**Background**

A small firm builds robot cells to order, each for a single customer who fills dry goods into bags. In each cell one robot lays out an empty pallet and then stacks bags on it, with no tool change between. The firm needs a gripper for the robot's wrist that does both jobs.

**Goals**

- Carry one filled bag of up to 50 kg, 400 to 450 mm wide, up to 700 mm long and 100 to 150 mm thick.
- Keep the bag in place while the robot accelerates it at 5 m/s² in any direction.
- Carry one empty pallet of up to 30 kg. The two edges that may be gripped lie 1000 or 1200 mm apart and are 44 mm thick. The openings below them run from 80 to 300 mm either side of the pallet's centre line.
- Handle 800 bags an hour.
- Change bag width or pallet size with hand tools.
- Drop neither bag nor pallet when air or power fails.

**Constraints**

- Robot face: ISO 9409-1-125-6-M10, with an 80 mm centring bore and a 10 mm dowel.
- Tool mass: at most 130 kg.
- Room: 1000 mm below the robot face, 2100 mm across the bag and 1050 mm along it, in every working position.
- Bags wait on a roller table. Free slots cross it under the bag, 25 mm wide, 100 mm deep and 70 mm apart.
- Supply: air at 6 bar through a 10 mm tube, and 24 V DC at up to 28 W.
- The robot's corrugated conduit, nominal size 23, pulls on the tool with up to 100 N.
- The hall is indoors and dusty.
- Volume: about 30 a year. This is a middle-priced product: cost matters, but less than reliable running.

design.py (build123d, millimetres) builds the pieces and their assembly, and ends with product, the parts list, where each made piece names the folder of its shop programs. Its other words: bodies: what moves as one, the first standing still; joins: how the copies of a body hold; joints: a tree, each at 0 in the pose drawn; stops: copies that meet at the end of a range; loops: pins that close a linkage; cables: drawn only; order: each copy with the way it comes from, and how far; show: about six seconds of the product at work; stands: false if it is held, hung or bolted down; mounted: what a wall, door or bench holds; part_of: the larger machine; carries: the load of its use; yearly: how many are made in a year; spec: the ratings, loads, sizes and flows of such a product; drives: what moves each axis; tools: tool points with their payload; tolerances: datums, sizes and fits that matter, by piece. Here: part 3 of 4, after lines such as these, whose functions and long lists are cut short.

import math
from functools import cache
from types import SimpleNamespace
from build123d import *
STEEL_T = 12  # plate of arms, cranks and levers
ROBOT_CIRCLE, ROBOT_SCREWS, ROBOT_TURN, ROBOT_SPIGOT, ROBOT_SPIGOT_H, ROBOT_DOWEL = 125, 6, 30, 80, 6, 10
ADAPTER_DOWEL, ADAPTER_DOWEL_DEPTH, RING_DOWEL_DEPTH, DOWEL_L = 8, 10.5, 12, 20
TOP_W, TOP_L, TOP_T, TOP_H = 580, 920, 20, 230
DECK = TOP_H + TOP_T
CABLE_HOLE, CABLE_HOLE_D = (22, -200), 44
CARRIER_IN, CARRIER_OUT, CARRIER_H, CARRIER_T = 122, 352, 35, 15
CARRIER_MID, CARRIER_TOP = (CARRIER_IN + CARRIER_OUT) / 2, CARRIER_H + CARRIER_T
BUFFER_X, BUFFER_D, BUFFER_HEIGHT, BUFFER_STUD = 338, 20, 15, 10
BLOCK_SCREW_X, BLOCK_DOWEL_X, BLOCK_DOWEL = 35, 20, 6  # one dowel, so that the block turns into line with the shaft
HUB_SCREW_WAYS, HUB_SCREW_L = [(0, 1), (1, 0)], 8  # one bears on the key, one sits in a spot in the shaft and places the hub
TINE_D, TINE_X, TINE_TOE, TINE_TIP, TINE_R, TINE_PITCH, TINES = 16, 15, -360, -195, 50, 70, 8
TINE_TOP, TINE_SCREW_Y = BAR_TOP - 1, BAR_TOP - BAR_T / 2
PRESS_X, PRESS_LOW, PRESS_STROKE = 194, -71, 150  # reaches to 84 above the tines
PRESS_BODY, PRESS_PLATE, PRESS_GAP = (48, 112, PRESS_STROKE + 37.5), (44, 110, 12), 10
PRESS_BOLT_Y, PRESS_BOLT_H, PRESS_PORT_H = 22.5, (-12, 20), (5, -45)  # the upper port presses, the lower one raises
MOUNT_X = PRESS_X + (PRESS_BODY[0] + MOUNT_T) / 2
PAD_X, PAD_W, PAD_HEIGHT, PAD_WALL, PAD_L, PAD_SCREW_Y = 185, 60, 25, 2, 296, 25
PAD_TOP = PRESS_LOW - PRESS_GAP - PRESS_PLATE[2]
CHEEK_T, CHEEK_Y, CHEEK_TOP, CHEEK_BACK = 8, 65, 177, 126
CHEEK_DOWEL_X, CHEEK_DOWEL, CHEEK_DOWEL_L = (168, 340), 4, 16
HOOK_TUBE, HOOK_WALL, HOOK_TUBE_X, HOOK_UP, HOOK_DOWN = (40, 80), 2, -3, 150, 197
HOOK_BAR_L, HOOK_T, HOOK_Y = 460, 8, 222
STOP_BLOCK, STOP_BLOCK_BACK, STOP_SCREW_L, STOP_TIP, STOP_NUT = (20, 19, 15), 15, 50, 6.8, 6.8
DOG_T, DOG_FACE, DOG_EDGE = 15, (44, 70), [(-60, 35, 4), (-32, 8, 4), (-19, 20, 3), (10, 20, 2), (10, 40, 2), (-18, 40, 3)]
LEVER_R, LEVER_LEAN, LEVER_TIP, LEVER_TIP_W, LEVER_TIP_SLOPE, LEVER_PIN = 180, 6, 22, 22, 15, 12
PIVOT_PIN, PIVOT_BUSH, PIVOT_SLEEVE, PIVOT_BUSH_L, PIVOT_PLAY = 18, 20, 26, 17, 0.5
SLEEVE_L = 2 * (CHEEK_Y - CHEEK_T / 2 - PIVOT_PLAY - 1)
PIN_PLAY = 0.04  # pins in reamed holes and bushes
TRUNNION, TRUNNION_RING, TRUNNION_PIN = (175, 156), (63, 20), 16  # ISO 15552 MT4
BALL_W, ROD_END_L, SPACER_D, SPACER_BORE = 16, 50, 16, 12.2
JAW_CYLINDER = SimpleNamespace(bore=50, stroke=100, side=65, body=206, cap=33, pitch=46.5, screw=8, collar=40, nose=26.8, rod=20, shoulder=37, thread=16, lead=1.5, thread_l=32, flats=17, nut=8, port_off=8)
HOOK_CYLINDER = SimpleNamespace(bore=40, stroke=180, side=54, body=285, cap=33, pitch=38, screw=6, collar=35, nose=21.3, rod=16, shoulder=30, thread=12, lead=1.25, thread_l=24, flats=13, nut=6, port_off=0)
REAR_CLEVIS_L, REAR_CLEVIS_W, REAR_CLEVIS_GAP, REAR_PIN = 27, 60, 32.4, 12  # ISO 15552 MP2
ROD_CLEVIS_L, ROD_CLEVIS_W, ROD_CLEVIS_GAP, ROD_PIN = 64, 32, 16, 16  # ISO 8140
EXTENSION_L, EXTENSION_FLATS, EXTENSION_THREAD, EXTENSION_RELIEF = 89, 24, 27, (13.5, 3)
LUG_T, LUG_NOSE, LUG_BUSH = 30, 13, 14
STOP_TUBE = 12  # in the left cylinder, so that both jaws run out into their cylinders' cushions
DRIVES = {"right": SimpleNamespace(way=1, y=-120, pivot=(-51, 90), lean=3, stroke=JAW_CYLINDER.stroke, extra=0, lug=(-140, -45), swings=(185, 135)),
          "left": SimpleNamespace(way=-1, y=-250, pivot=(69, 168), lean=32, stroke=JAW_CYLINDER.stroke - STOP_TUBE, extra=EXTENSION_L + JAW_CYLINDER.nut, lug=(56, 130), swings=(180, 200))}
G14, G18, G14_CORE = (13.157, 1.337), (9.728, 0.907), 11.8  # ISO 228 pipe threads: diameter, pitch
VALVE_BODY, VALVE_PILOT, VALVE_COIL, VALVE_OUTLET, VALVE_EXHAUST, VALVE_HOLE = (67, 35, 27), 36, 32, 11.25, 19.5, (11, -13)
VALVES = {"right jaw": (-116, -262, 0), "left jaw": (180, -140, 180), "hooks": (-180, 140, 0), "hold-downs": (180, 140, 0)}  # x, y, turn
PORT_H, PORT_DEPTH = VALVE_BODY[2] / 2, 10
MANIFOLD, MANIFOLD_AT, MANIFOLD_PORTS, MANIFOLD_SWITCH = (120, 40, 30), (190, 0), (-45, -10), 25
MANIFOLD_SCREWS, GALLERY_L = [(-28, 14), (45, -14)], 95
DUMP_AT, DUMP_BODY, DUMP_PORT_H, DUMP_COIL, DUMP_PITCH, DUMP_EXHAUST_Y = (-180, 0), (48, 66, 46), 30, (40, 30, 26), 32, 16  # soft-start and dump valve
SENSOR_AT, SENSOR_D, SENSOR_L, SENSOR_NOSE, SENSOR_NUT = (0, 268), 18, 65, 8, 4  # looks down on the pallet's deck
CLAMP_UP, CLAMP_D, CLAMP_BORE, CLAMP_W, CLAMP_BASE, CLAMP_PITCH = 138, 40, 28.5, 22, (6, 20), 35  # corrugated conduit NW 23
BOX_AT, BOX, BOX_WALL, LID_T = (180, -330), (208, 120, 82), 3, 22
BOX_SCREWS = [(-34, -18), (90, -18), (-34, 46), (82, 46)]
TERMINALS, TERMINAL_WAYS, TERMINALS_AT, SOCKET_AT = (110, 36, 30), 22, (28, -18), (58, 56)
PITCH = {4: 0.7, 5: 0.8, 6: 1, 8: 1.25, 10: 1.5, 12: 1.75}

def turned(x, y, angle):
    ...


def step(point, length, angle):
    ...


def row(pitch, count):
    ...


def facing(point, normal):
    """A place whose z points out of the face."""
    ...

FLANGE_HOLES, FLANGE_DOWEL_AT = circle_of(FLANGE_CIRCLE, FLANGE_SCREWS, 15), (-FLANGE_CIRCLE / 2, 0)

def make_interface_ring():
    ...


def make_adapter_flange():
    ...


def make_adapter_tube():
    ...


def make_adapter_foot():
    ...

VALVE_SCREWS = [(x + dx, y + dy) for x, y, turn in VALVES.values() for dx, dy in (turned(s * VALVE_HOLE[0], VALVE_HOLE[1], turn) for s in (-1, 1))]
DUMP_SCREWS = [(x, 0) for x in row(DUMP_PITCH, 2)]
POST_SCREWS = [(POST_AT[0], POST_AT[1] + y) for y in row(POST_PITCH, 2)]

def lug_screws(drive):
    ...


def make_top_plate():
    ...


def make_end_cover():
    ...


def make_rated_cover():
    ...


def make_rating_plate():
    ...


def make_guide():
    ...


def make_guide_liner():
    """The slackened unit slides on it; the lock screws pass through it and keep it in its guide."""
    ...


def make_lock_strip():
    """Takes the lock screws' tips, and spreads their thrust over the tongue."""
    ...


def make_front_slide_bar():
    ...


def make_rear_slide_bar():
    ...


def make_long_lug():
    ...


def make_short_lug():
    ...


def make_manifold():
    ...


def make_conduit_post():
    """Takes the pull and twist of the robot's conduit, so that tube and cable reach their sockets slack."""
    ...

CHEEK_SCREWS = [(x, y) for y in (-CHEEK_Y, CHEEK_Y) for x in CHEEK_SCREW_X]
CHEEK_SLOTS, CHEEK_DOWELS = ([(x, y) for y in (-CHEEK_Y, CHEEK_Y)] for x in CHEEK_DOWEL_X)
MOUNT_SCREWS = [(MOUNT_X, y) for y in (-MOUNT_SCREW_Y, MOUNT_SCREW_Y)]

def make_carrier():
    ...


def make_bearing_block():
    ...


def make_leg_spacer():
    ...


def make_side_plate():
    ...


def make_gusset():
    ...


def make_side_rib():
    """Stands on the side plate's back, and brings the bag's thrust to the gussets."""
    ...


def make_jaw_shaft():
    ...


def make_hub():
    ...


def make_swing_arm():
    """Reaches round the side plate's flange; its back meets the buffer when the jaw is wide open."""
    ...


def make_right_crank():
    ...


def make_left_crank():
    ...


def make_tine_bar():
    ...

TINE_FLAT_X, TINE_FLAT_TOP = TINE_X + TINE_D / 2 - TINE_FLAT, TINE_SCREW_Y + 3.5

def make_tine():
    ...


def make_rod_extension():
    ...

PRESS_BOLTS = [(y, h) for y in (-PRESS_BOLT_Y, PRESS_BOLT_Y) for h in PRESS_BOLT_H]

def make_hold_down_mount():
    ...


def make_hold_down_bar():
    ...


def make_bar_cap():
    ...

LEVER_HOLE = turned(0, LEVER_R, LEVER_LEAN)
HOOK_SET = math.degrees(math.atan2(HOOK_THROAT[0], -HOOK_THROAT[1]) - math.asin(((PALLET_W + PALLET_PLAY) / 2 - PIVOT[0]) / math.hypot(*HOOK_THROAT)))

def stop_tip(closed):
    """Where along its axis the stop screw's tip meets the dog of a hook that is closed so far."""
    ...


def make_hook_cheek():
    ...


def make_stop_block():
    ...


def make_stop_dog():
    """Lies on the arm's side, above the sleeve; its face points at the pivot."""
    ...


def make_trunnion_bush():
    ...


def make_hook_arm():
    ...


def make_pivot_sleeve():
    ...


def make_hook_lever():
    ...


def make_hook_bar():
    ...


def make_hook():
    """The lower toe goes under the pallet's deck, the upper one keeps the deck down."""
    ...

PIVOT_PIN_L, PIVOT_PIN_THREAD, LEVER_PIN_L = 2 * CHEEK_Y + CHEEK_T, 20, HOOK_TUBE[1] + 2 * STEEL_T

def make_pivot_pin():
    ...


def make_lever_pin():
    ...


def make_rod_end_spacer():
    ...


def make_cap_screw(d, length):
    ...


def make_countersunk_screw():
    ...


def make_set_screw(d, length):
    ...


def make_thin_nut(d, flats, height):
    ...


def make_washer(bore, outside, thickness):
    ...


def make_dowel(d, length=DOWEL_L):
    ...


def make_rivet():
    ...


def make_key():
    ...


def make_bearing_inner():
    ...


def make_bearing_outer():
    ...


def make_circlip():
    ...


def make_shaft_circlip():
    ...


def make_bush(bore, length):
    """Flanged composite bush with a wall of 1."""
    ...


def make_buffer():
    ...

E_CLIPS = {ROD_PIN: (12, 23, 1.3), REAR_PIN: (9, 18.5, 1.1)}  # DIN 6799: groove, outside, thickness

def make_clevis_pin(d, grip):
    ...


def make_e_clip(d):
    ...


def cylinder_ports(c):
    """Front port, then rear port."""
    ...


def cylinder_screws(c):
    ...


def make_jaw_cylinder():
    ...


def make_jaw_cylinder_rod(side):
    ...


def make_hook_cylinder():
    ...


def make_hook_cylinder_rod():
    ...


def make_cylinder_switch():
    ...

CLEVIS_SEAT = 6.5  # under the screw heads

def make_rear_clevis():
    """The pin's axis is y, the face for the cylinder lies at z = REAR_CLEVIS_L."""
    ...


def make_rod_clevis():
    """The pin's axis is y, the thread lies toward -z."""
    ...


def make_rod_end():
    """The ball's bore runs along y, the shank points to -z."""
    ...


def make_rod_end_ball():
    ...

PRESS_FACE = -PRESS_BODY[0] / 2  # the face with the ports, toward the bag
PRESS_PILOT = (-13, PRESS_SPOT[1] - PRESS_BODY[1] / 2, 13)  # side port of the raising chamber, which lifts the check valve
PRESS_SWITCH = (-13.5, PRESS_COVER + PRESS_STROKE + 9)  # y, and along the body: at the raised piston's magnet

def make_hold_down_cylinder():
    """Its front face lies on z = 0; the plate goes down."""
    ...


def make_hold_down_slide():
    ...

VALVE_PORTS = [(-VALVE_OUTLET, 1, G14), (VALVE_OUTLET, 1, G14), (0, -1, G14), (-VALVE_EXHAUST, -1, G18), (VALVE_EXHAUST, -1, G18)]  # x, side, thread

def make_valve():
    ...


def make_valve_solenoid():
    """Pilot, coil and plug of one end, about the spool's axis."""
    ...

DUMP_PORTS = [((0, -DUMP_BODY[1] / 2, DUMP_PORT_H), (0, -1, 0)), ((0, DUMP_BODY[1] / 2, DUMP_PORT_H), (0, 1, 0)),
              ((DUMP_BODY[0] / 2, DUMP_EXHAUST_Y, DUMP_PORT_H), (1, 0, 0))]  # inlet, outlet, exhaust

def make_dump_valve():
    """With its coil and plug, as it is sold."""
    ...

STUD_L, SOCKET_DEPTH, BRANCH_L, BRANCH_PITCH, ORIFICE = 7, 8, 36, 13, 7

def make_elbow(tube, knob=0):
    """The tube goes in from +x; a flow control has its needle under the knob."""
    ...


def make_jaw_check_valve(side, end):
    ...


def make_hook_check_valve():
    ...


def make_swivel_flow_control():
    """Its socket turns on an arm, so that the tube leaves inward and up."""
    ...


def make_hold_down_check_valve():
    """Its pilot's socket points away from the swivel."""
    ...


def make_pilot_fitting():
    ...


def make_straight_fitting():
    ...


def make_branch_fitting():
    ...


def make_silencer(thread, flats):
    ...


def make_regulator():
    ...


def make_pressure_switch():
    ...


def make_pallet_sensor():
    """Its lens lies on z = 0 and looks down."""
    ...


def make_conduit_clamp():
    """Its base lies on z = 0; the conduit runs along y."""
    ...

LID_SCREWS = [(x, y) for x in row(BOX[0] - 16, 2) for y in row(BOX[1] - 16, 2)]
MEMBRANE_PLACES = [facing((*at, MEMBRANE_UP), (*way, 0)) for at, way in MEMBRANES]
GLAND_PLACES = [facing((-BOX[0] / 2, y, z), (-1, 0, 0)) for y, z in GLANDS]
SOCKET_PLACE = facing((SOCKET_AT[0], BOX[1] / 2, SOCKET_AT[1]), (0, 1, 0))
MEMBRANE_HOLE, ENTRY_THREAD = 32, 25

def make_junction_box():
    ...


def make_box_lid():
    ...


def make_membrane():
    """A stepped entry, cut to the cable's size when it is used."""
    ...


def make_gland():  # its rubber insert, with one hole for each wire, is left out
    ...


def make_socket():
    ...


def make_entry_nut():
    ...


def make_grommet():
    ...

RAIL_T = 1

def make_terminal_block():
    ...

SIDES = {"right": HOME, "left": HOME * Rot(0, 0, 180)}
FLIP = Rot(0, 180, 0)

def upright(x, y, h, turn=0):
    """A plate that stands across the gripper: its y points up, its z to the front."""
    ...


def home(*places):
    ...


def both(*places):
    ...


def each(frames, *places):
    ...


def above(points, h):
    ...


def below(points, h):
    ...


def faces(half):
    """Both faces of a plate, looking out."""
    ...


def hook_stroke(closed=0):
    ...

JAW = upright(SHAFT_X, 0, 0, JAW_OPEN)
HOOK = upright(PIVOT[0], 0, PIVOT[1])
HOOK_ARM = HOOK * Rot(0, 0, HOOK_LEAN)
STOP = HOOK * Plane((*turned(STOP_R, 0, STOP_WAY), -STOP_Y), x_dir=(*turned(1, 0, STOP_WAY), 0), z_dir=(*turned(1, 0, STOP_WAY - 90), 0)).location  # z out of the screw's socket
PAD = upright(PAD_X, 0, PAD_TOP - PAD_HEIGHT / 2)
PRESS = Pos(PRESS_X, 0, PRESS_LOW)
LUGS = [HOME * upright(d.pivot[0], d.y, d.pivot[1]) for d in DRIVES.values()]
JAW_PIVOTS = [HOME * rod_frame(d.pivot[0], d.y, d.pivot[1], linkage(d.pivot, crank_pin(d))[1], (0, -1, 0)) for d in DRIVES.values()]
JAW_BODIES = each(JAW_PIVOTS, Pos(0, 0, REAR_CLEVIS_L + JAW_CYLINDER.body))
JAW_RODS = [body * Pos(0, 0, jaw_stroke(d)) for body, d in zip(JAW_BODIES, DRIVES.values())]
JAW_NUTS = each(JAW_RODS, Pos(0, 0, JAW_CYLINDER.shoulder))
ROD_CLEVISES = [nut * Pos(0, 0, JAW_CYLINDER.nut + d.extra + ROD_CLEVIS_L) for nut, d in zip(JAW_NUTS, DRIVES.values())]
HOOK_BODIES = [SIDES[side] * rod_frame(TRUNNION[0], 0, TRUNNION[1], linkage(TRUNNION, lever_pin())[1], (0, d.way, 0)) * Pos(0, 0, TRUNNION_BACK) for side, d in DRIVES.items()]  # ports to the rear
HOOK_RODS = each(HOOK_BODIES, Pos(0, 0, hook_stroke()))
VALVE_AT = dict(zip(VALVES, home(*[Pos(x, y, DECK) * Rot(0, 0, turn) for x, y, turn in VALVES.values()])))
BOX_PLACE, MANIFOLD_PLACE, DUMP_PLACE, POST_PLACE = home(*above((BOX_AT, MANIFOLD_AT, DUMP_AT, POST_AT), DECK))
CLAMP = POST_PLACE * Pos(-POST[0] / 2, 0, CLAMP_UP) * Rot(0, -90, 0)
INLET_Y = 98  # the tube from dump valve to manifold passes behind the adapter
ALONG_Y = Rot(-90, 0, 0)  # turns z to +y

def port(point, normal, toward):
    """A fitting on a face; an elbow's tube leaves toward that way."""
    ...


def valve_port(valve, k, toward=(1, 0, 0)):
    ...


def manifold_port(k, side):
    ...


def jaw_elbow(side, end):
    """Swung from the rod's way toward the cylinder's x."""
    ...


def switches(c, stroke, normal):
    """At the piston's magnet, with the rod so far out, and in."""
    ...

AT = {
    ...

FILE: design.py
    "Tine screw": both(*[JAW * facing((TINE_FLAT_X + 30, TINE_SCREW_Y, z), (1, 0, 0)) for z in row(TINE_PITCH, TINES)]),

    "Long lug": LUGS[:1],
    "Short lug": LUGS[1:],
    "Lug bush": each(LUGS, *faces(LUG_T / 2)),
    "Lug washer": home(*[Pos(x, d.y, DECK) for d in DRIVES.values() for x in lug_screws(d)]),
    "Lug screw": home(*[Pos(x, d.y, DECK + 2) for d in DRIVES.values() for x in lug_screws(d)]),
    "Right jaw cylinder": JAW_BODIES[:1],
    "Right jaw cylinder rod": JAW_RODS[:1],
    "Left jaw cylinder": JAW_BODIES[1:],
    "Left jaw cylinder rod": JAW_RODS[1:],
    "Jaw switch": [place for body, d in zip(JAW_BODIES, DRIVES.values()) for place in each([body], *switches(JAW_CYLINDER, d.stroke, (d.way, 0, 0)))],
    "Rear clevis": JAW_PIVOTS,
    "Rear clevis screw": each(JAW_PIVOTS, *below(cylinder_screws(JAW_CYLINDER), REAR_CLEVIS_L - CLEVIS_SEAT)),
    "Rear pin": each(JAW_PIVOTS, ALONG_Y * Pos(0, 0, REAR_CLEVIS_W / 2)),
    "Rear pin clip": each(JAW_PIVOTS, ALONG_Y * Pos(0, 0, -REAR_CLEVIS_W / 2 - 0.2 - E_CLIPS[REAR_PIN][2])),
    "Jaw rod nut": JAW_NUTS,
    "Rod extension": each(JAW_NUTS[1:], Pos(0, 0, JAW_CYLINDER.nut)),
    "Extension nut": each(JAW_NUTS[1:], Pos(0, 0, JAW_CYLINDER.nut + EXTENSION_L)),
    "Rod clevis": ROD_CLEVISES,
    "Rod pin": each(ROD_CLEVISES, ALONG_Y * Pos(0, 0, ROD_CLEVIS_W / 2)),
    "Rod pin clip": each(ROD_CLEVISES, ALONG_Y * Pos(0, 0, -ROD_CLEVIS_W / 2 - 0.2 - E_CLIPS[ROD_PIN][2])),
    "Right front check valve": [jaw_elbow("right", 0)],
    "Right check valve": [jaw_elbow("right", 1)],
    "Left front check valve": [jaw_elbow("left", 0)],
    "Left check valve": [jaw_elbow("left", 1)],

    "Hold-down mount": both(Pos(MOUNT_X, 0)),
    "Mount screw": both(*above(MOUNT_SCREWS, CARRIER_TOP)),
    "Hold-down cylinder": both(PRESS),
    "Hold-down switch": both(PRESS * port((PRESS_FACE + 3, *PRESS_SWITCH), (-1, 0, 0), (0, 0, 1))),
    "Hold-down cylinder screw": both(*[facing((PRESS_X + PRESS_FACE, y, h), (-1, 0, 0)) for y, h in PRESS_BOLTS]),
    "Hold-down check valve": both(port((PRESS_X + PRESS_FACE, 0, PRESS_PORT_H[0]), (-1, 0, 0), (0, 1, 0))),
    "Hold-down flow control": both(port((PRESS_X + PRESS_FACE, 0, PRESS_PORT_H[1]), (-1, 0, 0), (0, 1, 0))),
    "Pilot fitting": both(PRESS * facing(PRESS_PILOT, (0, -1, 0))),
    "Hold-down bar": both(PAD),
    "Bar cap": both(*[PAD * Pos(0, 0, z) for z in row(PAD_L + PAD_WALL, 2)]),
    "Hold-down bar screw": both(*below([(PRESS_X, y) for y in (-PAD_SCREW_Y, PAD_SCREW_Y)], PAD_TOP - PAD_WALL)),

    "Hook cheek": both(*[upright(0, y, 0) for y in (-CHEEK_Y, CHEEK_Y)]),
    "Cheek screw": both(*below(CHEEK_SCREWS, CARRIER_H)),
    "Cheek dowel": both(*above([at for pair in zip(CHEEK_SLOTS, CHEEK_DOWELS) for at in pair], CARRIER_TOP - CHEEK_DOWEL_L / 2)),
    "Stop block": both(STOP * Pos(0, 0, STOP_BLOCK_BACK)),
    "Stop nut": both(STOP * Pos(0, 0, STOP_BLOCK_BACK + STOP_BLOCK[2])),
    "Stop screw": both(STOP * Pos(0, 0, stop_tip(HOOK_SET) + STOP_SCREW_L)),
    "Stop dog": both(HOOK_ARM * Pos(0, 0, -(HOOK_TUBE[1] + DOG_T) / 2)),
    "Trunnion bush": both(*[upright(TRUNNION[0], 0, TRUNNION[1]) * face * FLIP for face in faces(CHEEK_Y - CHEEK_T / 2)]),
    "Hook arm": both(HOOK_ARM),
    "Pivot sleeve": both(HOOK),
    "Hook bar": both(HOOK_ARM),
    "Hook lever": both(*[HOOK * Pos(0, 0, z) for z in row(HOOK_TUBE[1] + STEEL_T, 2)]),
    "Hook": both(*[HOOK * Pos(0, 0, z) for z in (HOOK_Y, -HOOK_Y)]),
    "Pivot bush": both(*each([HOOK], *faces(SLEEVE_L / 2))),
    "Pivot pin": both(HOOK),
    "Pivot washer": both(*each([HOOK], *faces(PIVOT_PIN_L / 2))),
    "Pivot screw": both(*each([HOOK], *faces(PIVOT_PIN_L / 2 + 3))),
    "Lever pin": both(HOOK * Pos(*LEVER_HOLE)),
    "Rod end spacer": both(*each([HOOK * Pos(*LEVER_HOLE)], *faces(BALL_W / 2))),
    "Lever screw": both(*[HOOK * facing((*step(LEVER_HOLE, (LEVER_PIN - PIN_PLAY) / 2 + 25, LEVER_TIP_SLOPE), z), (*turned(1, 0, LEVER_TIP_SLOPE), 0)) for z in row(HOOK_TUBE[1] + STEEL_T, 2)]),
    "Hook cylinder": HOOK_BODIES,
    "Hook cylinder rod": HOOK_RODS,
    "Hook switch": each(HOOK_BODIES, *switches(HOOK_CYLINDER, hook_stroke(HOOK_SET), (0, -1, 0))),  # the first is reset with the closing stop
    "Hook rod nut": each(HOOK_RODS, Pos(0, 0, HOOK_CYLINDER.shoulder)),
    "Rod end": each(HOOK_RODS, Pos(0, 0, HOOK_CYLINDER.shoulder + HOOK_CYLINDER.nut + ROD_END_L)),
    "Hook check valve": each(HOOK_BODIES, *[port(at, (0, 1, 0), (0, 0, toward)) for at, toward in zip(cylinder_ports(HOOK_CYLINDER), (-1, 1))]),

    "Valve": list(VALVE_AT.values()),
    "Valve solenoid": each(VALVE_AT.values(), Pos(0, 0, PORT_H), Pos(0, 0, PORT_H) * FLIP),
    "Valve screw": home(*above(VALVE_SCREWS, DECK + VALVE_BODY[2])),
    "Silencer": [valve_port(valve, k) for valve in VALVES for k in (3, 4)],
    "Supply elbow": [valve_port("right jaw", 2, (-1, 0, 0)), valve_port("left jaw", 2, (-1, 0, 0)), valve_port("hooks", 2), valve_port("hold-downs", 2)],
    "Valve fitting": [valve_port(valve, k) for valve in ("right jaw", "left jaw") for k in (0, 1)],
    "Branch fitting": [valve_port(valve, k) for valve in ("hooks", "hold-downs") for k in (0, 1)],
    "Manifold": [MANIFOLD_PLACE],
    "Manifold screw": each([MANIFOLD_PLACE], *above(MANIFOLD_SCREWS, MANIFOLD[2])),
    "Manifold fitting": [manifold_port(0, -1), manifold_port(0, 1)],
    "Manifold elbow": [MANIFOLD_PLACE * port((-MANIFOLD[0] / 2, 0, PORT_H), (-1, 0, 0), (0, INLET_Y, DUMP_PORT_H - PORT_H)), manifold_port(1, -1)],
    "Regulator": [manifold_port(1, 1)],
    "Pressure switch": [MANIFOLD_PLACE * Pos(MANIFOLD_SWITCH, 0, MANIFOLD[2])],
    "Dump valve": [DUMP_PLACE],
    "Dump valve screw": each([DUMP_PLACE], *above(DUMP_SCREWS, DUMP_BODY[2])),
    "Inlet elbow": [DUMP_PLACE * port(*DUMP_PORTS[0], (0, 0, 1))],
    "Dump fitting": [DUMP_PLACE * facing(*DUMP_PORTS[1])],
    "Dump silencer": [DUMP_PLACE * facing(*DUMP_PORTS[2])],
    "Pallet sensor": home(Pos(*SENSOR_AT, TOP_H - SENSOR_NOSE)),
    "Sensor nut": home(*above([SENSOR_AT], DECK), *below([SENSOR_AT], TOP_H)),
    "Conduit post": [POST_PLACE],
    "Post screw": home(*below(POST_SCREWS, TOP_H)),
    "Conduit clamp": [CLAMP],
    "Clamp screw": each([CLAMP], *above([(0, y) for y in row(CLAMP_PITCH, 2)], CLAMP_BASE[0])),

    "Junction box": [BOX_PLACE],
    "Box lid": [BOX_PLACE * Pos(0, 0, BOX[2])],
    "Lid screw": each([BOX_PLACE], *above(LID_SCREWS, BOX[2] + LID_T)),
    "Box screw": each([BOX_PLACE], *above(BOX_SCREWS[:2], BOX_WALL + RAIL_T), *above(BOX_SCREWS[2:], BOX_WALL)),
    "Membrane": each([BOX_PLACE], *MEMBRANE_PLACES),
    "Cable gland": each([BOX_PLACE], *GLAND_PLACES),
    "Socket": [BOX_PLACE * SOCKET_PLACE],
    "Entry nut": each(each([BOX_PLACE], *GLAND_PLACES, SOCKET_PLACE), Pos(0, 0, -BOX_WALL) * FLIP),
    "Grommet": home(Pos(*CABLE_HOLE, TOP_H)),
    "Terminal block": [BOX_PLACE * Pos(*TERMINALS_AT, BOX_WALL)],
}
AT |= {"Bearing inner ring": AT["Bearing"], "Hold-down slide": AT["Hold-down cylinder"], "Rod end ball": AT["Lever pin"]}
# Every screw gets medium thread lock, except in plastics; the lock and lug screws, which are reset by hand, have a nylon patch, the stop screws a lock nut
CAP_SCREWS = {
    "Robot screw": (10, 35), "Flange screw": (10, 25), "Foot screw": (10, 30), "Lug screw": (10, 40), "Pivot screw": (12, 20),
    "Cover screw": (8, 25), "Lock screw": (8, 35), "Slide bar screw": (8, 35), "Block screw": (8, 30), "Side plate screw": (8, 40), "Tine bar screw": (8, 30), "Tine screw": (8, 30),
    "Rear clevis screw": (8, 20), "Mount screw": (8, 30), "Hold-down bar screw": (8, 12), "Lever screw": (8, 25), "Hold-down cylinder screw": (6, 60), "Cheek screw": (5, 25),
    "Post screw": (6, 35), "Dump valve screw": (5, 55), "Clamp screw": (5, 16), "Manifold screw": (5, 40), "Box screw": (5, 12), "Valve screw": (4, 35), "Lid screw": (4, 30)}


def placed(name, piece=None):
    return [place * (piece or make_cap_screw(*CAP_SCREWS[name])) for place in AT[name]]


if __name__ == "__main__":
    assembly = Compound(children=[
        *placed("Top plate", make_top_plate()),  # Top plate
        *placed("Adapter foot", make_adapter_foot()),  # Adapter foot
        *placed("Adapter tube", make_adapter_tube()),  # Adapter tube
        *placed("Adapter flange", make_adapter_flange()),  # Adapter flange
        *placed("Interface ring", make_interface_ring()),  # Interface ring
        *placed("Robot screw"),  # Robot screw
        *placed("Robot dowel", make_dowel(ROBOT_DOWEL)),  # Robot dowel
        *placed("Flange screw"),  # Flange screw
        *placed("Foot screw"),  # Foot screw
        *placed("Adapter dowel", make_dowel(ADAPTER_DOWEL)),  # Adapter dowel
        *placed("Rated cover", make_rated_cover()),  # Rated cover
        *placed("End cover", make_end_cover()),  # End cover
        *placed("Rating plate", make_rating_plate()),  # Rating plate
        *placed("Rivet", make_rivet()),  # Rivet
        *placed("Cover screw"),  # Cover screw
        *placed("Guide", make_guide()),  # Guide
        *placed("Guide liner", make_guide_liner()),  # Guide liner
        *placed("Guide screw", make_countersunk_screw()),  # Guide screw
        *placed("Lock screw"),  # Lock screw
        *placed("Carrier", make_carrier()),  # Carrier
        *placed("Front slide bar", make_front_slide_bar()),  # Front slide bar
        *placed("Rear slide bar", make_rear_slide_bar()),  # Rear slide bar
        *placed("Lock strip", make_lock_strip()),  # Lock strip
        *placed("Slide bar screw"),  # Slide bar screw
        *placed("Buffer", make_buffer()),  # Buffer
        *placed("Bearing block", make_bearing_block()),  # Bearing block
        *placed("Block screw"),  # Block screw
        *placed("Block dowel", make_dowel(BLOCK_DOWEL)),  # Block dowel
        *placed("Bearing", make_bearing_outer()),  # Bearing
        *placed("Bearing inner ring", make_bearing_inner()),  # Bearing inner ring
        *placed("Circlip", make_circlip()),  # Circlip
        *placed("Leg spacer", make_leg_spacer()),  # Leg spacer
        *placed("Side plate", make_side_plate()),  # Side plate
        *placed("Side rib", make_side_rib()),  # Side rib
        *placed("Gusset", make_gusset()),  # Gusset
        *placed("Side plate screw"),  # Side plate screw
        *placed("Jaw shaft", make_jaw_shaft()),  # Jaw shaft
        *placed("Shaft circlip", make_shaft_circlip()),  # Shaft circlip
        *placed("Arm hub", make_hub()),  # Arm hub
        *placed("Crank hub", make_hub()),  # Crank hub
        *placed("Arm key", make_key()),  # Arm key
        *placed("Crank key", make_key()),  # Crank key
        *placed("Arm set screw", make_set_screw(6, HUB_SCREW_L)),  # Arm set screw
        *placed("Crank set screw", make_set_screw(6, HUB_SCREW_L)),  # Crank set screw
        *placed("Swing arm", make_swing_arm()),  # Swing arm
        *placed("Right crank", make_right_crank()),  # Right crank
        *placed("Left crank", make_left_crank()),  # Left crank
        *placed("Crank bush", make_bush(ROD_PIN, 12)),  # Crank bush
        *placed("Tine bar", make_tine_bar()),  # Tine bar
        *placed("Tine bar screw"),  # Tine bar screw
        *placed("Jaw tine", make_tine()),  # Jaw tine
        *placed("Tine screw"),  # Tine screw
        *placed("Long lug", make_long_lug()),  # Long lug
        *placed("Short lug", make_short_lug()),  # Short lug
        *placed("Lug bush", make_bush(REAR_PIN, 12)),  # Lug bush
        *placed("Lug washer", make_washer(10.5, 20, 2)),  # Lug washer
        *placed("Lug screw"),  # Lug screw
        *placed("Right jaw cylinder", make_jaw_cylinder()),  # Right jaw cylinder
        *placed("Right jaw cylinder rod", make_jaw_cylinder_rod("right")),  # Right jaw cylinder rod
        *placed("Left jaw cylinder", make_jaw_cylinder()),  # Left jaw cylinder
        *placed("Left jaw cylinder rod", make_jaw_cylinder_rod("left")),  # Left jaw cylinder rod
        *placed("Jaw switch", make_cylinder_switch()),  # Jaw switch
        *placed("Rear clevis", make_rear_clevis()),  # Rear clevis
        *placed("Rear clevis screw"),  # Rear clevis screw
        *placed("Rear pin", make_clevis_pin(REAR_PIN, REAR_CLEVIS_W)),  # Rear pin
        *placed("Rear pin clip", make_e_clip(REAR_PIN)),  # Rear pin clip
        *placed("Jaw rod nut", make_thin_nut(16, 24, JAW_CYLINDER.nut)),  # Jaw rod nut
        *placed("Rod extension", make_rod_extension()),  # Rod extension
        *placed("Extension nut", make_thin_nut(16, 24, JAW_CYLINDER.nut)),  # Extension nut
        *placed("Rod clevis", make_rod_clevis()),  # Rod clevis
        *placed("Rod pin", make_clevis_pin(ROD_PIN, ROD_CLEVIS_W)),  # Rod pin
        *placed("Rod pin clip", make_e_clip(ROD_PIN)),  # Rod pin clip
        *placed("Right front check valve", make_jaw_check_valve("right", 0)),  # Right front check valve
        *placed("Right check valve", make_jaw_check_valve("right", 1)),  # Right check valve
        *placed("Left front check valve", make_jaw_check_valve("left", 0)),  # Left front check valve
        *placed("Left check valve", make_jaw_check_valve("left", 1)),  # Left check valve
        *placed("Hold-down mount", make_hold_down_mount()),  # Hold-down mount
        *placed("Mount screw"),  # Mount screw
        *placed("Hold-down cylinder", make_hold_down_cylinder()),  # Hold-down cylinder
        *placed("Hold-down slide", make_hold_down_slide()),  # Hold-down slide
        *placed("Hold-down switch", make_cylinder_switch()),  # Hold-down switch
        *placed("Hold-down cylinder screw"),  # Hold-down cylinder screw
        *placed("Hold-down check valve", make_hold_down_check_valve()),  # Hold-down check valve
        *placed("Hold-down flow control", make_swivel_flow_control()),  # Hold-down flow control
        *placed("Pilot fitting", make_pilot_fitting()),  # Pilot fitting
        *placed("Hold-down bar", make_hold_down_bar()),  # Hold-down bar
        *placed("Bar cap", make_bar_cap()),  # Bar cap
        *placed("Hold-down bar screw"),  # Hold-down bar screw
        *placed("Hook cheek", make_hook_cheek()),  # Hook cheek
        *placed("Cheek screw"),  # Cheek screw
        *placed("Cheek dowel", make_dowel(CHEEK_DOWEL, CHEEK_DOWEL_L)),  # Cheek dowel
        *placed("Stop block", make_stop_block()),  # Stop block
        *placed("Stop nut", make_thin_nut(8, 13, STOP_NUT)),  # Stop nut
        *placed("Stop screw", make_set_screw(8, STOP_SCREW_L)),  # Stop screw
        *placed("Stop dog", make_stop_dog()),  # Stop dog
        *placed("Trunnion bush", make_trunnion_bush()),  # Trunnion bush
        *placed("Hook arm", make_hook_arm()),  # Hook arm
        *placed("Pivot sleeve", make_pivot_sleeve()),  # Pivot sleeve
        *placed("Hook bar", make_hook_bar()),  # Hook bar
        *placed("Hook lever", make_hook_lever()),  # Hook lever
        *placed("Hook", make_hook()),  # Hook
        *placed("Pivot bush", make_bush(PIVOT_PIN, PIVOT_BUSH_L)),  # Pivot bush
        *placed("Pivot pin", make_pivot_pin()),  # Pivot pin
        *placed("Pivot washer", make_washer(13, 37, 3)),  # Pivot washer
        *placed("Pivot screw"),  # Pivot screw
        *placed("Lever pin", make_lever_pin()),  # Lever pin
        *placed("Rod end spacer", make_rod_end_spacer()),  # Rod end spacer
        *placed("Lever screw"),  # Lever screw
        *placed("Hook cylinder", make_hook_cylinder()),  # Hook cylinder
        *placed("Hook cylinder rod", make_hook_cylinder_rod()),  # Hook cylinder rod
        *placed("Hook switch", make_cylinder_switch()),  # Hook switch
        *placed("Hook rod nut", make_thin_nut(12, 18, HOOK_CYLINDER.nut)),  # Hook rod nut
        *placed("Rod end", make_rod_end()),  # Rod end
        *placed("Rod end ball", make_rod_end_ball()),  # Rod end ball
        *placed("Hook check valve", make_hook_check_valve()),  # Hook check valve
        *placed("Valve", make_valve()),  # Valve
        *placed("Valve solenoid", make_valve_solenoid()),  # Valve solenoid
        *placed("Valve screw"),  # Valve screw
        *placed("Silencer", make_silencer(G18, 14)),  # Silencer
        *placed("Supply elbow", make_elbow(10)),  # Supply elbow
        *placed("Valve fitting", make_straight_fitting()),  # Valve fitting
        *placed("Branch fitting", make_branch_fitting()),  # Branch fitting
        *placed("Manifold", make_manifold()),  # Manifold
        *placed("Manifold screw"),  # Manifold screw
        *placed("Manifold fitting", make_straight_fitting()),  # Manifold fitting
        *placed("Manifold elbow", make_elbow(10)),  # Manifold elbow
        *placed("Regulator", make_regulator()),  # Regulator
        *placed("Pressure switch", make_pressure_switch()),  # Pressure switch
        *placed("Dump valve", make_dump_valve()),  # Dump valve
        *placed("Dump valve screw"),  # Dump valve screw
        *placed("Inlet elbow", make_elbow(10)),  # Inlet elbow
        *placed("Dump fitting", make_straight_fitting()),  # Dump fitting
        *placed("Dump silencer", make_silencer(G14, 17)),  # Dump silencer
        *placed("Pallet sensor", make_pallet_sensor()),  # Pallet sensor
        *placed("Sensor nut", make_thin_nut(SENSOR_D, 24, SENSOR_NUT)),  # Sensor nut
        *placed("Conduit post", make_conduit_post()),  # Conduit post
        *placed("Post screw"),  # Post screw
        *placed("Conduit clamp", make_conduit_clamp()),  # Conduit clamp
        *placed("Clamp screw"),  # Clamp screw
        *placed("Junction box", make_junction_box()),  # Junction box
        *placed("Box lid", make_box_lid()),  # Box lid
        *placed("Lid screw"),  # Lid screw
        *placed("Box screw"),  # Box screw
        *placed("Membrane", make_membrane()),  # Membrane
        *placed("Cable gland", make_gland()),  # Cable gland
        *placed("Socket", make_socket()),  # Socket
        *placed("Entry nut", make_entry_nut()),  # Entry nut
        *placed("Terminal block", make_terminal_block()),  # Terminal block
        *placed("Grommet", make_grommet()),  # Grommet
    ])

# ---------------------------------------------------------------- the product

def every(*names):
    return [f"{name}-{k + 1}" for name in names for k in range(len(AT[name]))]


def of(side, *names):
    """The copies on one side: half of a piece's, or all of that side's own piece."""
    k, copies = list(SIDES).index(side), []
    for name in names:
        copies += every(name)[k * len(AT[name]) // 2:(k + 1) * len(AT[name]) // 2] if name in AT else every(f"{side} {name}".capitalize())
    return copies


def one(side, name):
    return of(side, name)[0]


def point(place, at=(0, 0, 0)):
    return [round(v, 3) for v in (place * Pos(at)).position]


def way(place, vector=(0, 0, 1)):
    return [round(v, 5) for v in (place * Pos(vector)).position - place.position]


def thread(male, size, start, end):
    d, pitch = size if isinstance(size, tuple) else (size, PITCH[size])
    return {"male": male, "d": d, "pitch": pitch, "from": list(start), "to": list(end)}


def made(name, material, finish, folder=None):
    return {name: {"folder": folder or name.lower().replace(" ", "_").replace("-", "_"), "material": material, "finish": finish}}


def bought(name, material, finish, grams, *threads, **more):
    return {"bought": name, "material": material, "finish": finish, "grams": grams, **({"threads": list(threads)} if threads else {}), **more}


def fitting(name, finish, grams, size=G14, material="pbt and brass"):
    return bought(name, material, finish, grams, thread(True, size, (0, 0, 0), (0, 0, -STUD_L)))


def cylinder_threads(c):
    return ([thread(False, c.screw, (x, y, z), (x, y, z + depth)) for z, depth in ((0, -16), (-c.body, 16)) for x, y in cylinder_screws(c)]
            + [thread(False, G14, (x, y, z), (x, y - 10, z)) for x, y, z in cylinder_ports(c)])


def rod_thread(c):
    return thread(True, (c.thread, c.lead), (0, 0, c.shoulder), (0, 0, c.shoulder + c.thread_l))

ALLOY, SHEET_ALLOY, MILD, TOUGH, C45 = "aluminium 6061-T6", "aluminium 5052-H32", "mild steel S235", "structural steel S355", "steel C45"
RED, SILVER, BRIGHT, ZINC = "#d4202a paint", "#c4c5c2 paint", "aluminium", "zinc steel"
BLACK, PALE, BOX_GREY = "black plastic", "#d9d6cc plastic", "#c3c3c5 plastic"
JAW_UNIT = "ISO air cylinder 50 x {}, magnetic piston, cushioned, 1178 N at 6 bar"
HOOK_UNIT = "ISO air cylinder 40 x 180, centre trunnion, magnetic piston, cushioned, 754 N at 6 bar"
PRESS_UNIT = "compact guided air cylinder 32 x 150, magnetic piston, 483 N at 6 bar"
VALVE_UNIT = "pneumatic solenoid valve 5/2, G1/4, 24 V DC 3 W, two coils, with diode plugs"
DUMP_UNIT = "pneumatic soft-start and dump solenoid valve 3/2, normally closed, G1/4, 10 bar, 24 V DC 3 W, with diode plug"
CHECK_VALVE = "pilot-operated check valve with flow control and hand release, push-in elbow G1/4, {} mm tube, 4 mm pilot and branch, 10 bar"
BOX_UNIT = "junction box 208 x 120 x 104, IP55, with membrane entries"
ROD_END_UNIT = "female rod end M12 x 1.25, bore 12, 19 kN"
ENTRY = (ENTRY_THREAD, 1.5)

pieces = {}
for material, finish, names in (
        (ALLOY, BRIGHT, ["Top plate", "End cover", "Rated cover", "Carrier", "Bearing block", "Leg spacer", "Tine bar", "Long lug", "Short lug", "Hold-down mount", "Manifold", "Rod end spacer"]),
        (ALLOY, "#8d8e92 anodised aluminium", ["Guide", "Front slide bar", "Rear slide bar"]),
        (ALLOY, "black anodised aluminium", ["Conduit post"]),
        ("acetal (POM)", BLACK, ["Guide liner"]), ("wear steel 450 HB", "blackened steel", ["Lock strip"]),
        ("aluminium 7075-T6", "polished aluminium", ["Interface ring"]),
        (SHEET_ALLOY, BRIGHT, ["Side plate", "Side rib", "Gusset", "Rating plate"]),
        (MILD, RED, ["Adapter foot", "Adapter tube", "Adapter flange", "Hold-down bar", "Bar cap", "Hook cheek", "Hook arm", "Pivot sleeve", "Hook bar", "Hook lever", "Hook", "Stop block", "Stop dog"]),
        (TOUGH, RED, ["Swing arm"]), (TOUGH, SILVER, ["Right crank", "Left crank"]),
        (C45, "blackened steel", ["Jaw shaft"]), (C45, "#85807a steel", ["Jaw tine"]), (C45, ZINC, ["Pivot pin", "Lever pin", "Rod extension"]),
        ("phosphor bronze", "bronze", ["Trunnion bush"])):
    for name in names:
        pieces |= made(name, material, finish)
pieces |= made("Arm hub", TOUGH, RED, "hub") | made("Crank hub", TOUGH, SILVER, "hub")
pieces |= {name: {"bought": f"ISO4762 M{d}x{length}", "finish": ZINC} for name, (d, length) in CAP_SCREWS.items()}
pieces["Robot screw"]["hosted"] = True
pieces |= {name: {"bought": size} for name, size in {
    "Robot dowel": "ISO2338 10x20", "Adapter dowel": "ISO2338 8x20", "Block dowel": "ISO2338 6x20", "Arm set screw": "ISO4026 M6x8", "Crank set screw": "ISO4026 M6x8", "Lug washer": "ISO7089 M10",
    "Cheek dowel": "ISO2338 4x16", "Stop screw": "ISO4026 M8x50", "Stop nut": "ISO4032 M8",
    "Rear pin clip": "DIN6799 9", "Rod pin clip": "DIN6799 12", "Jaw rod nut": "ISO4035 M16x1.5", "Extension nut": "ISO4035 M16x1.5", "Hook rod nut": "ISO4035 M12x1.25"}.items()}
pieces |= {name: bought("parallel key DIN6885 A 8 x 7 x 40, steel C45", C45, "bright steel", 16.8) for name in ("Arm key", "Crank key")}
pieces |= {name: bought(f"flanged composite bush {d} x {d + 2} x {length}, flange {d + 8}", "mild steel strip with sintered bronze and PTFE lining", "tin-plated steel", grams)
           for name, d, length, grams in (("Crank bush", ROD_PIN, 12, 6.3), ("Lug bush", REAR_PIN, 12, 4.8), ("Pivot bush", PIVOT_PIN, PIVOT_BUSH_L, 9.2))}
pieces |= {name: fitting("short push-in stud coupling G1/4 for 10 mm air tube, 10 bar", "nickel", 22, material="brass") for name in ("Valve fitting", "Manifold fitting", "Dump fitting")}
pieces |= {name: fitting("push-in stud elbow G1/4 for 10 mm air tube, 10 bar", PALE, 28) for name in ("Supply elbow", "Manifold elbow", "Inlet elbow")}
pieces |= {name: bought("reed position switch for a cylinder's slot, with clamp screw, 24 V 0.1 A", "pa6", BLACK, 3) for name in ("Jaw switch", "Hold-down switch", "Hook switch")}
for side, finish, stroke in (("Right", PALE, JAW_CYLINDER.stroke), ("Left", BLACK, f"{DRIVES['left'].stroke} with a {STOP_TUBE} mm stop tube")):
    pieces |= {f"{side} jaw cylinder": bought(JAW_UNIT.format(stroke), "aluminium", "anodised aluminium", 1135, *cylinder_threads(JAW_CYLINDER)),
               f"{side} jaw cylinder rod": bought(JAW_UNIT.format(stroke), "chromed steel C45", "chrome", 615, rod_thread(JAW_CYLINDER)),
               f"{side} front check valve": fitting(CHECK_VALVE.format(10), finish, 70),
               f"{side} check valve": fitting(CHECK_VALVE.format(10), finish, 70)}
pieces |= {
    "Bearing": {"bought": "BEARING 6204", "finish": "black rubber"},  # sealed on both sides
    "Bearing inner ring": {"bought": "BEARING 6204"},
    "Circlip": bought("bore circlip DIN 472 47 x 1.75, groove 49.5 x 1.85", "spring steel", "blackened spring steel", 6.5, flexible=True),
    "Shaft circlip": bought("shaft circlip DIN 471 20 x 1.2, groove 19 x 1.3", "spring steel", "blackened spring steel", 1.3, flexible=True),
    "Guide screw": bought("countersunk screw DIN 965 M12x35, cross recess, 8.8", "steel", ZINC, 36, thread(True, 12, (0, 0, -6), (0, 0, -35))),
    "Rivet": bought("blind rivet 4 x 10, dome, aluminium, grip 4.5 to 6.5", "aluminium", BRIGHT, 0.9, set=True),
    "Pivot washer": bought("large or penny washer ISO7093 M12, 37 x 3, zinc steel", "mild steel", ZINC, 22.2),
    "Buffer": bought("rubber stop buffer 20 x 15, stud M6 x 10", "rubber NR", "black rubber", 12, thread(True, 6, (0, 0, 0), (0, 0, -BUFFER_STUD))),
    "Rear clevis": bought("rear clevis ISO 15552 MP2, bore 50", "aluminium", BRIGHT, 150),
    "Rear pin": bought("clevis pin 12 x 60 with clip groove", C45, ZINC, 64),
    "Rod clevis": bought("rod clevis ISO 8140 M16 x 1.5", "free-cutting steel", ZINC, 280, thread(False, (16, 1.5), (0, 0, -ROD_CLEVIS_L), (0, 0, -ROD_CLEVIS_L / 2))),
    "Rod pin": bought("clevis pin 16 x 32 with clip groove", C45, ZINC, 66),
    "Hold-down cylinder": bought(PRESS_UNIT, "aluminium", "anodised aluminium", 1650, thread(False, G18, PRESS_PILOT, (PRESS_PILOT[0], PRESS_PILOT[1] + 7, PRESS_PILOT[2])), *[thread(False, G18, (PRESS_FACE, 0, h - PRESS_LOW), (PRESS_FACE + 7, 0, h - PRESS_LOW)) for h in PRESS_PORT_H]),
    "Hold-down slide": bought(PRESS_UNIT, "chromed steel C45", "steel", 1650, *[thread(False, 8, (0, y, PAD_TOP - PRESS_LOW), (0, y, -PRESS_GAP)) for y in (-PAD_SCREW_Y, PAD_SCREW_Y)]),
    "Hold-down check valve": fitting("pilot-operated check valve with flow control and hand release, push-in swivel G1/8, 8 mm tube, 4 mm pilot, 10 bar", BLACK, 45, G18),
    "Hold-down flow control": fitting("one-way flow control, universal push-in swivel G1/8, 8 mm tube, 10 bar", BLACK, 22, G18),
    "Pilot fitting": fitting("push-in stud coupling G1/8 for 4 mm air tube, 10 bar", "nickel", 13, G18, "brass"),
    "Hook cylinder": bought(HOOK_UNIT, "aluminium", "anodised aluminium", 1200, *cylinder_threads(HOOK_CYLINDER)),
    "Hook cylinder rod": bought(HOOK_UNIT, "chromed steel C45", "chrome", 495, rod_thread(HOOK_CYLINDER)),
    "Rod end": bought(ROD_END_UNIT, "zinc steel", ZINC, 81, thread(False, (12, 1.25), (0, 0, -ROD_END_L), (0, 0, 22 - ROD_END_L))),
    "Rod end ball": bought(ROD_END_UNIT, "bearing steel", "chrome", 26),
    "Hook check valve": fitting(CHECK_VALVE.format(8), BLACK, 65),
    "Valve": bought(VALVE_UNIT, "aluminium", BRIGHT, 130, *[thread(False, size, (x, side * VALVE_BODY[1] / 2, PORT_H), (x, side * (VALVE_BODY[1] / 2 - 10), PORT_H)) for x, side, size in VALVE_PORTS]),
    "Valve solenoid": bought(VALVE_UNIT, "pa6 over copper", BLACK, 110),
    "Silencer": fitting("flat silencer G1/8, sintered bronze", "brass", 8, G18, "brass"),
    "Branch fitting": fitting("push-in Y branch G1/4, two 8 mm tubes, 10 bar", PALE, 26),
    "Regulator": fitting("pressure regulator with reverse flow, push-in elbow G1/4, 10 mm tube, 1 to 8 bar", BLACK, 60),
    "Pressure switch": fitting("pressure switch G1/4, 1 to 10 bar, 24 V 0.5 A", "brass", 70, material="brass"),
    "Dump valve": bought(DUMP_UNIT, "aluminium", BRIGHT, 410, *[thread(False, G14, at, Vector(at) - Vector(normal) * PORT_DEPTH) for at, normal in DUMP_PORTS]),
    "Dump silencer": fitting("flat silencer G1/4, sintered bronze", "brass", 14, material="brass"),
    "Pallet sensor": bought("optical sensor M18 x 1, background suppression, 100 to 900 mm, PNP, 24 V 30 mA", "brass", "nickel", 55, thread(True, (SENSOR_D, 1), (0, 0, 0), (0, 0, SENSOR_L - 20))),
    "Sensor nut": bought("sensor lock nut M18 x 1", "brass", "nickel", 8, thread(False, (SENSOR_D, 1), (0, 0, 0), (0, 0, SENSOR_NUT))),
    "Conduit clamp": bought("holder for corrugated conduit NW 23, with strain relief rib", "pa6", BLACK, 22),
    "Junction box": bought(BOX_UNIT, "abs", BOX_GREY, 260, *[thread(False, 4, (x, y, BOX[2]), (x, y, BOX[2] - 12)) for x, y in LID_SCREWS]),
    "Box lid": bought(BOX_UNIT, "abs", BOX_GREY, 120),
    "Membrane": bought(BOX_UNIT, "tpe", "#d2d2d2 plastic", 8),
    "Cable gland": bought("cable gland M25 x 1.5, multi-hole seal, nylon, IP68", "pa6", "#b4b4ae plastic", 20, thread(True, ENTRY, (0, 0, 0), (0, 0, -10))),
    "Socket": bought("circular connector M23, 26 pins, keyed, panel, 50 V 7 A", "brass", "nickel", 60, thread(True, ENTRY, (0, 0, 0), (0, 0, -10))),
    "Entry nut": bought("gland locknut M25 x 1.5, nylon", "pa6", BOX_GREY, 3, thread(False, ENTRY, (0, 0, 0), (0, 0, 6))),
    "Grommet": bought("cable sleeve for a 44 hole in 20 mm plate, bore 38", "rubber EPDM", "black rubber", 14),
    "Terminal block": bought(f"three-tier terminal block, {TERMINAL_WAYS} ways, 1.5 mm2, 24 V 10 A, on DIN rail", "pa6 and brass", "grey plastic", 240),
}

BAR, PRESS_BAR = 6, 3  # the supply, and behind the hold-downs' regulator
NUT_SLACK = -4 * 360  # a stop's lock nut is run back so far to reset it
JAW_RESET = 12  # the width is reset with the jaws half shut, their pistons in mid stroke
JAW_SPEED, HOOK_SPEED, PRESS_SPEED = 90, 60, 300


def push(bore):
    return BAR / 10 * math.pi * bore ** 2 / 4


def torque(bore, stroke, closed):
    """N m at a hinge, from the stroke that one more degree takes."""
    return push(bore) * (stroke(closed) - stroke(closed - 1)) / math.radians(1) / 1000


def put(copies, source=None, travel=60, **more):
    return {"put": [copies] if isinstance(copies, str) else copies, **({"from": list(source), "travel": travel} if source else {}), **more}


def fit(copies, travel=60, sign=1):
    """Screws and fittings go in along their own axes: one step for each way."""
    ways = {}
    for copy in copies:
        name, _, k = copy.rpartition("-")
        ways.setdefault(tuple(way(AT[name][int(k) - 1], (0, 0, sign))), []).append(copy)
    return [put(same, source, travel) for source, same in ways.items()]


def group(name, *steps):
    return {"group": name, "steps": list(steps)}


TOP, UNDER, FRONT, BACK = (0, 0, 1), (0, 0, -1), (0, -1, 0), (0, 1, 0)
bodies, joints, loops, stops, drives = {"frame": []}, [], [], [], []
# Dowels (m6) and wrapped bushes are sold oversize for H7 holes, and are drawn at their nominal sizes
joins = [["Adapter tube-1", "Adapter foot-1", "weld"], ["Adapter flange-1", "Adapter tube-1", "weld"], ["Robot dowel-1", "Interface ring-1", "press"],
         ["Adapter dowel-1", "Adapter flange-1", "press"], ["Adapter dowel-2", "Adapter foot-1", "press"], ["Adapter dowel-3", "Adapter foot-1", "press"]]
# The robot screws go in through the notches of foot and top plate; on the finished tool a long key reaches them from below with the width set fully out
order = [
    group("adapter", put("Adapter foot-1"), put("Adapter tube-1", TOP), put("Adapter flange-1", TOP), put("Adapter dowel-1", TOP), put(every("Adapter dowel")[1:], UNDER),
          group("ring", put("Interface ring-1"), put("Robot dowel-1", TOP)), put("@ring", TOP, 80),
          *[put(screw, path=[[0, 0, -30], [x, y, 0]]) for screw, (x, y) in zip(every("Flange screw"), FLANGE_HOLES)]),
    put("Top plate-1"), put("@adapter", TOP), *fit(every("Foot screw")), *fit(every("Robot screw"), 240),
    put("Conduit post-1", (-1, 0, 0)), *fit(every("Post screw")), *fit(every("Conduit clamp")), *fit(every("Clamp screw")),
    put(every("Rated cover", "End cover"), UNDER), *fit(every("Cover screw")),
    put("Rating plate-1", FRONT), put(every("Rivet"), FRONT),
    put(every("Guide"), UNDER, 80), *fit(every("Guide screw"))]
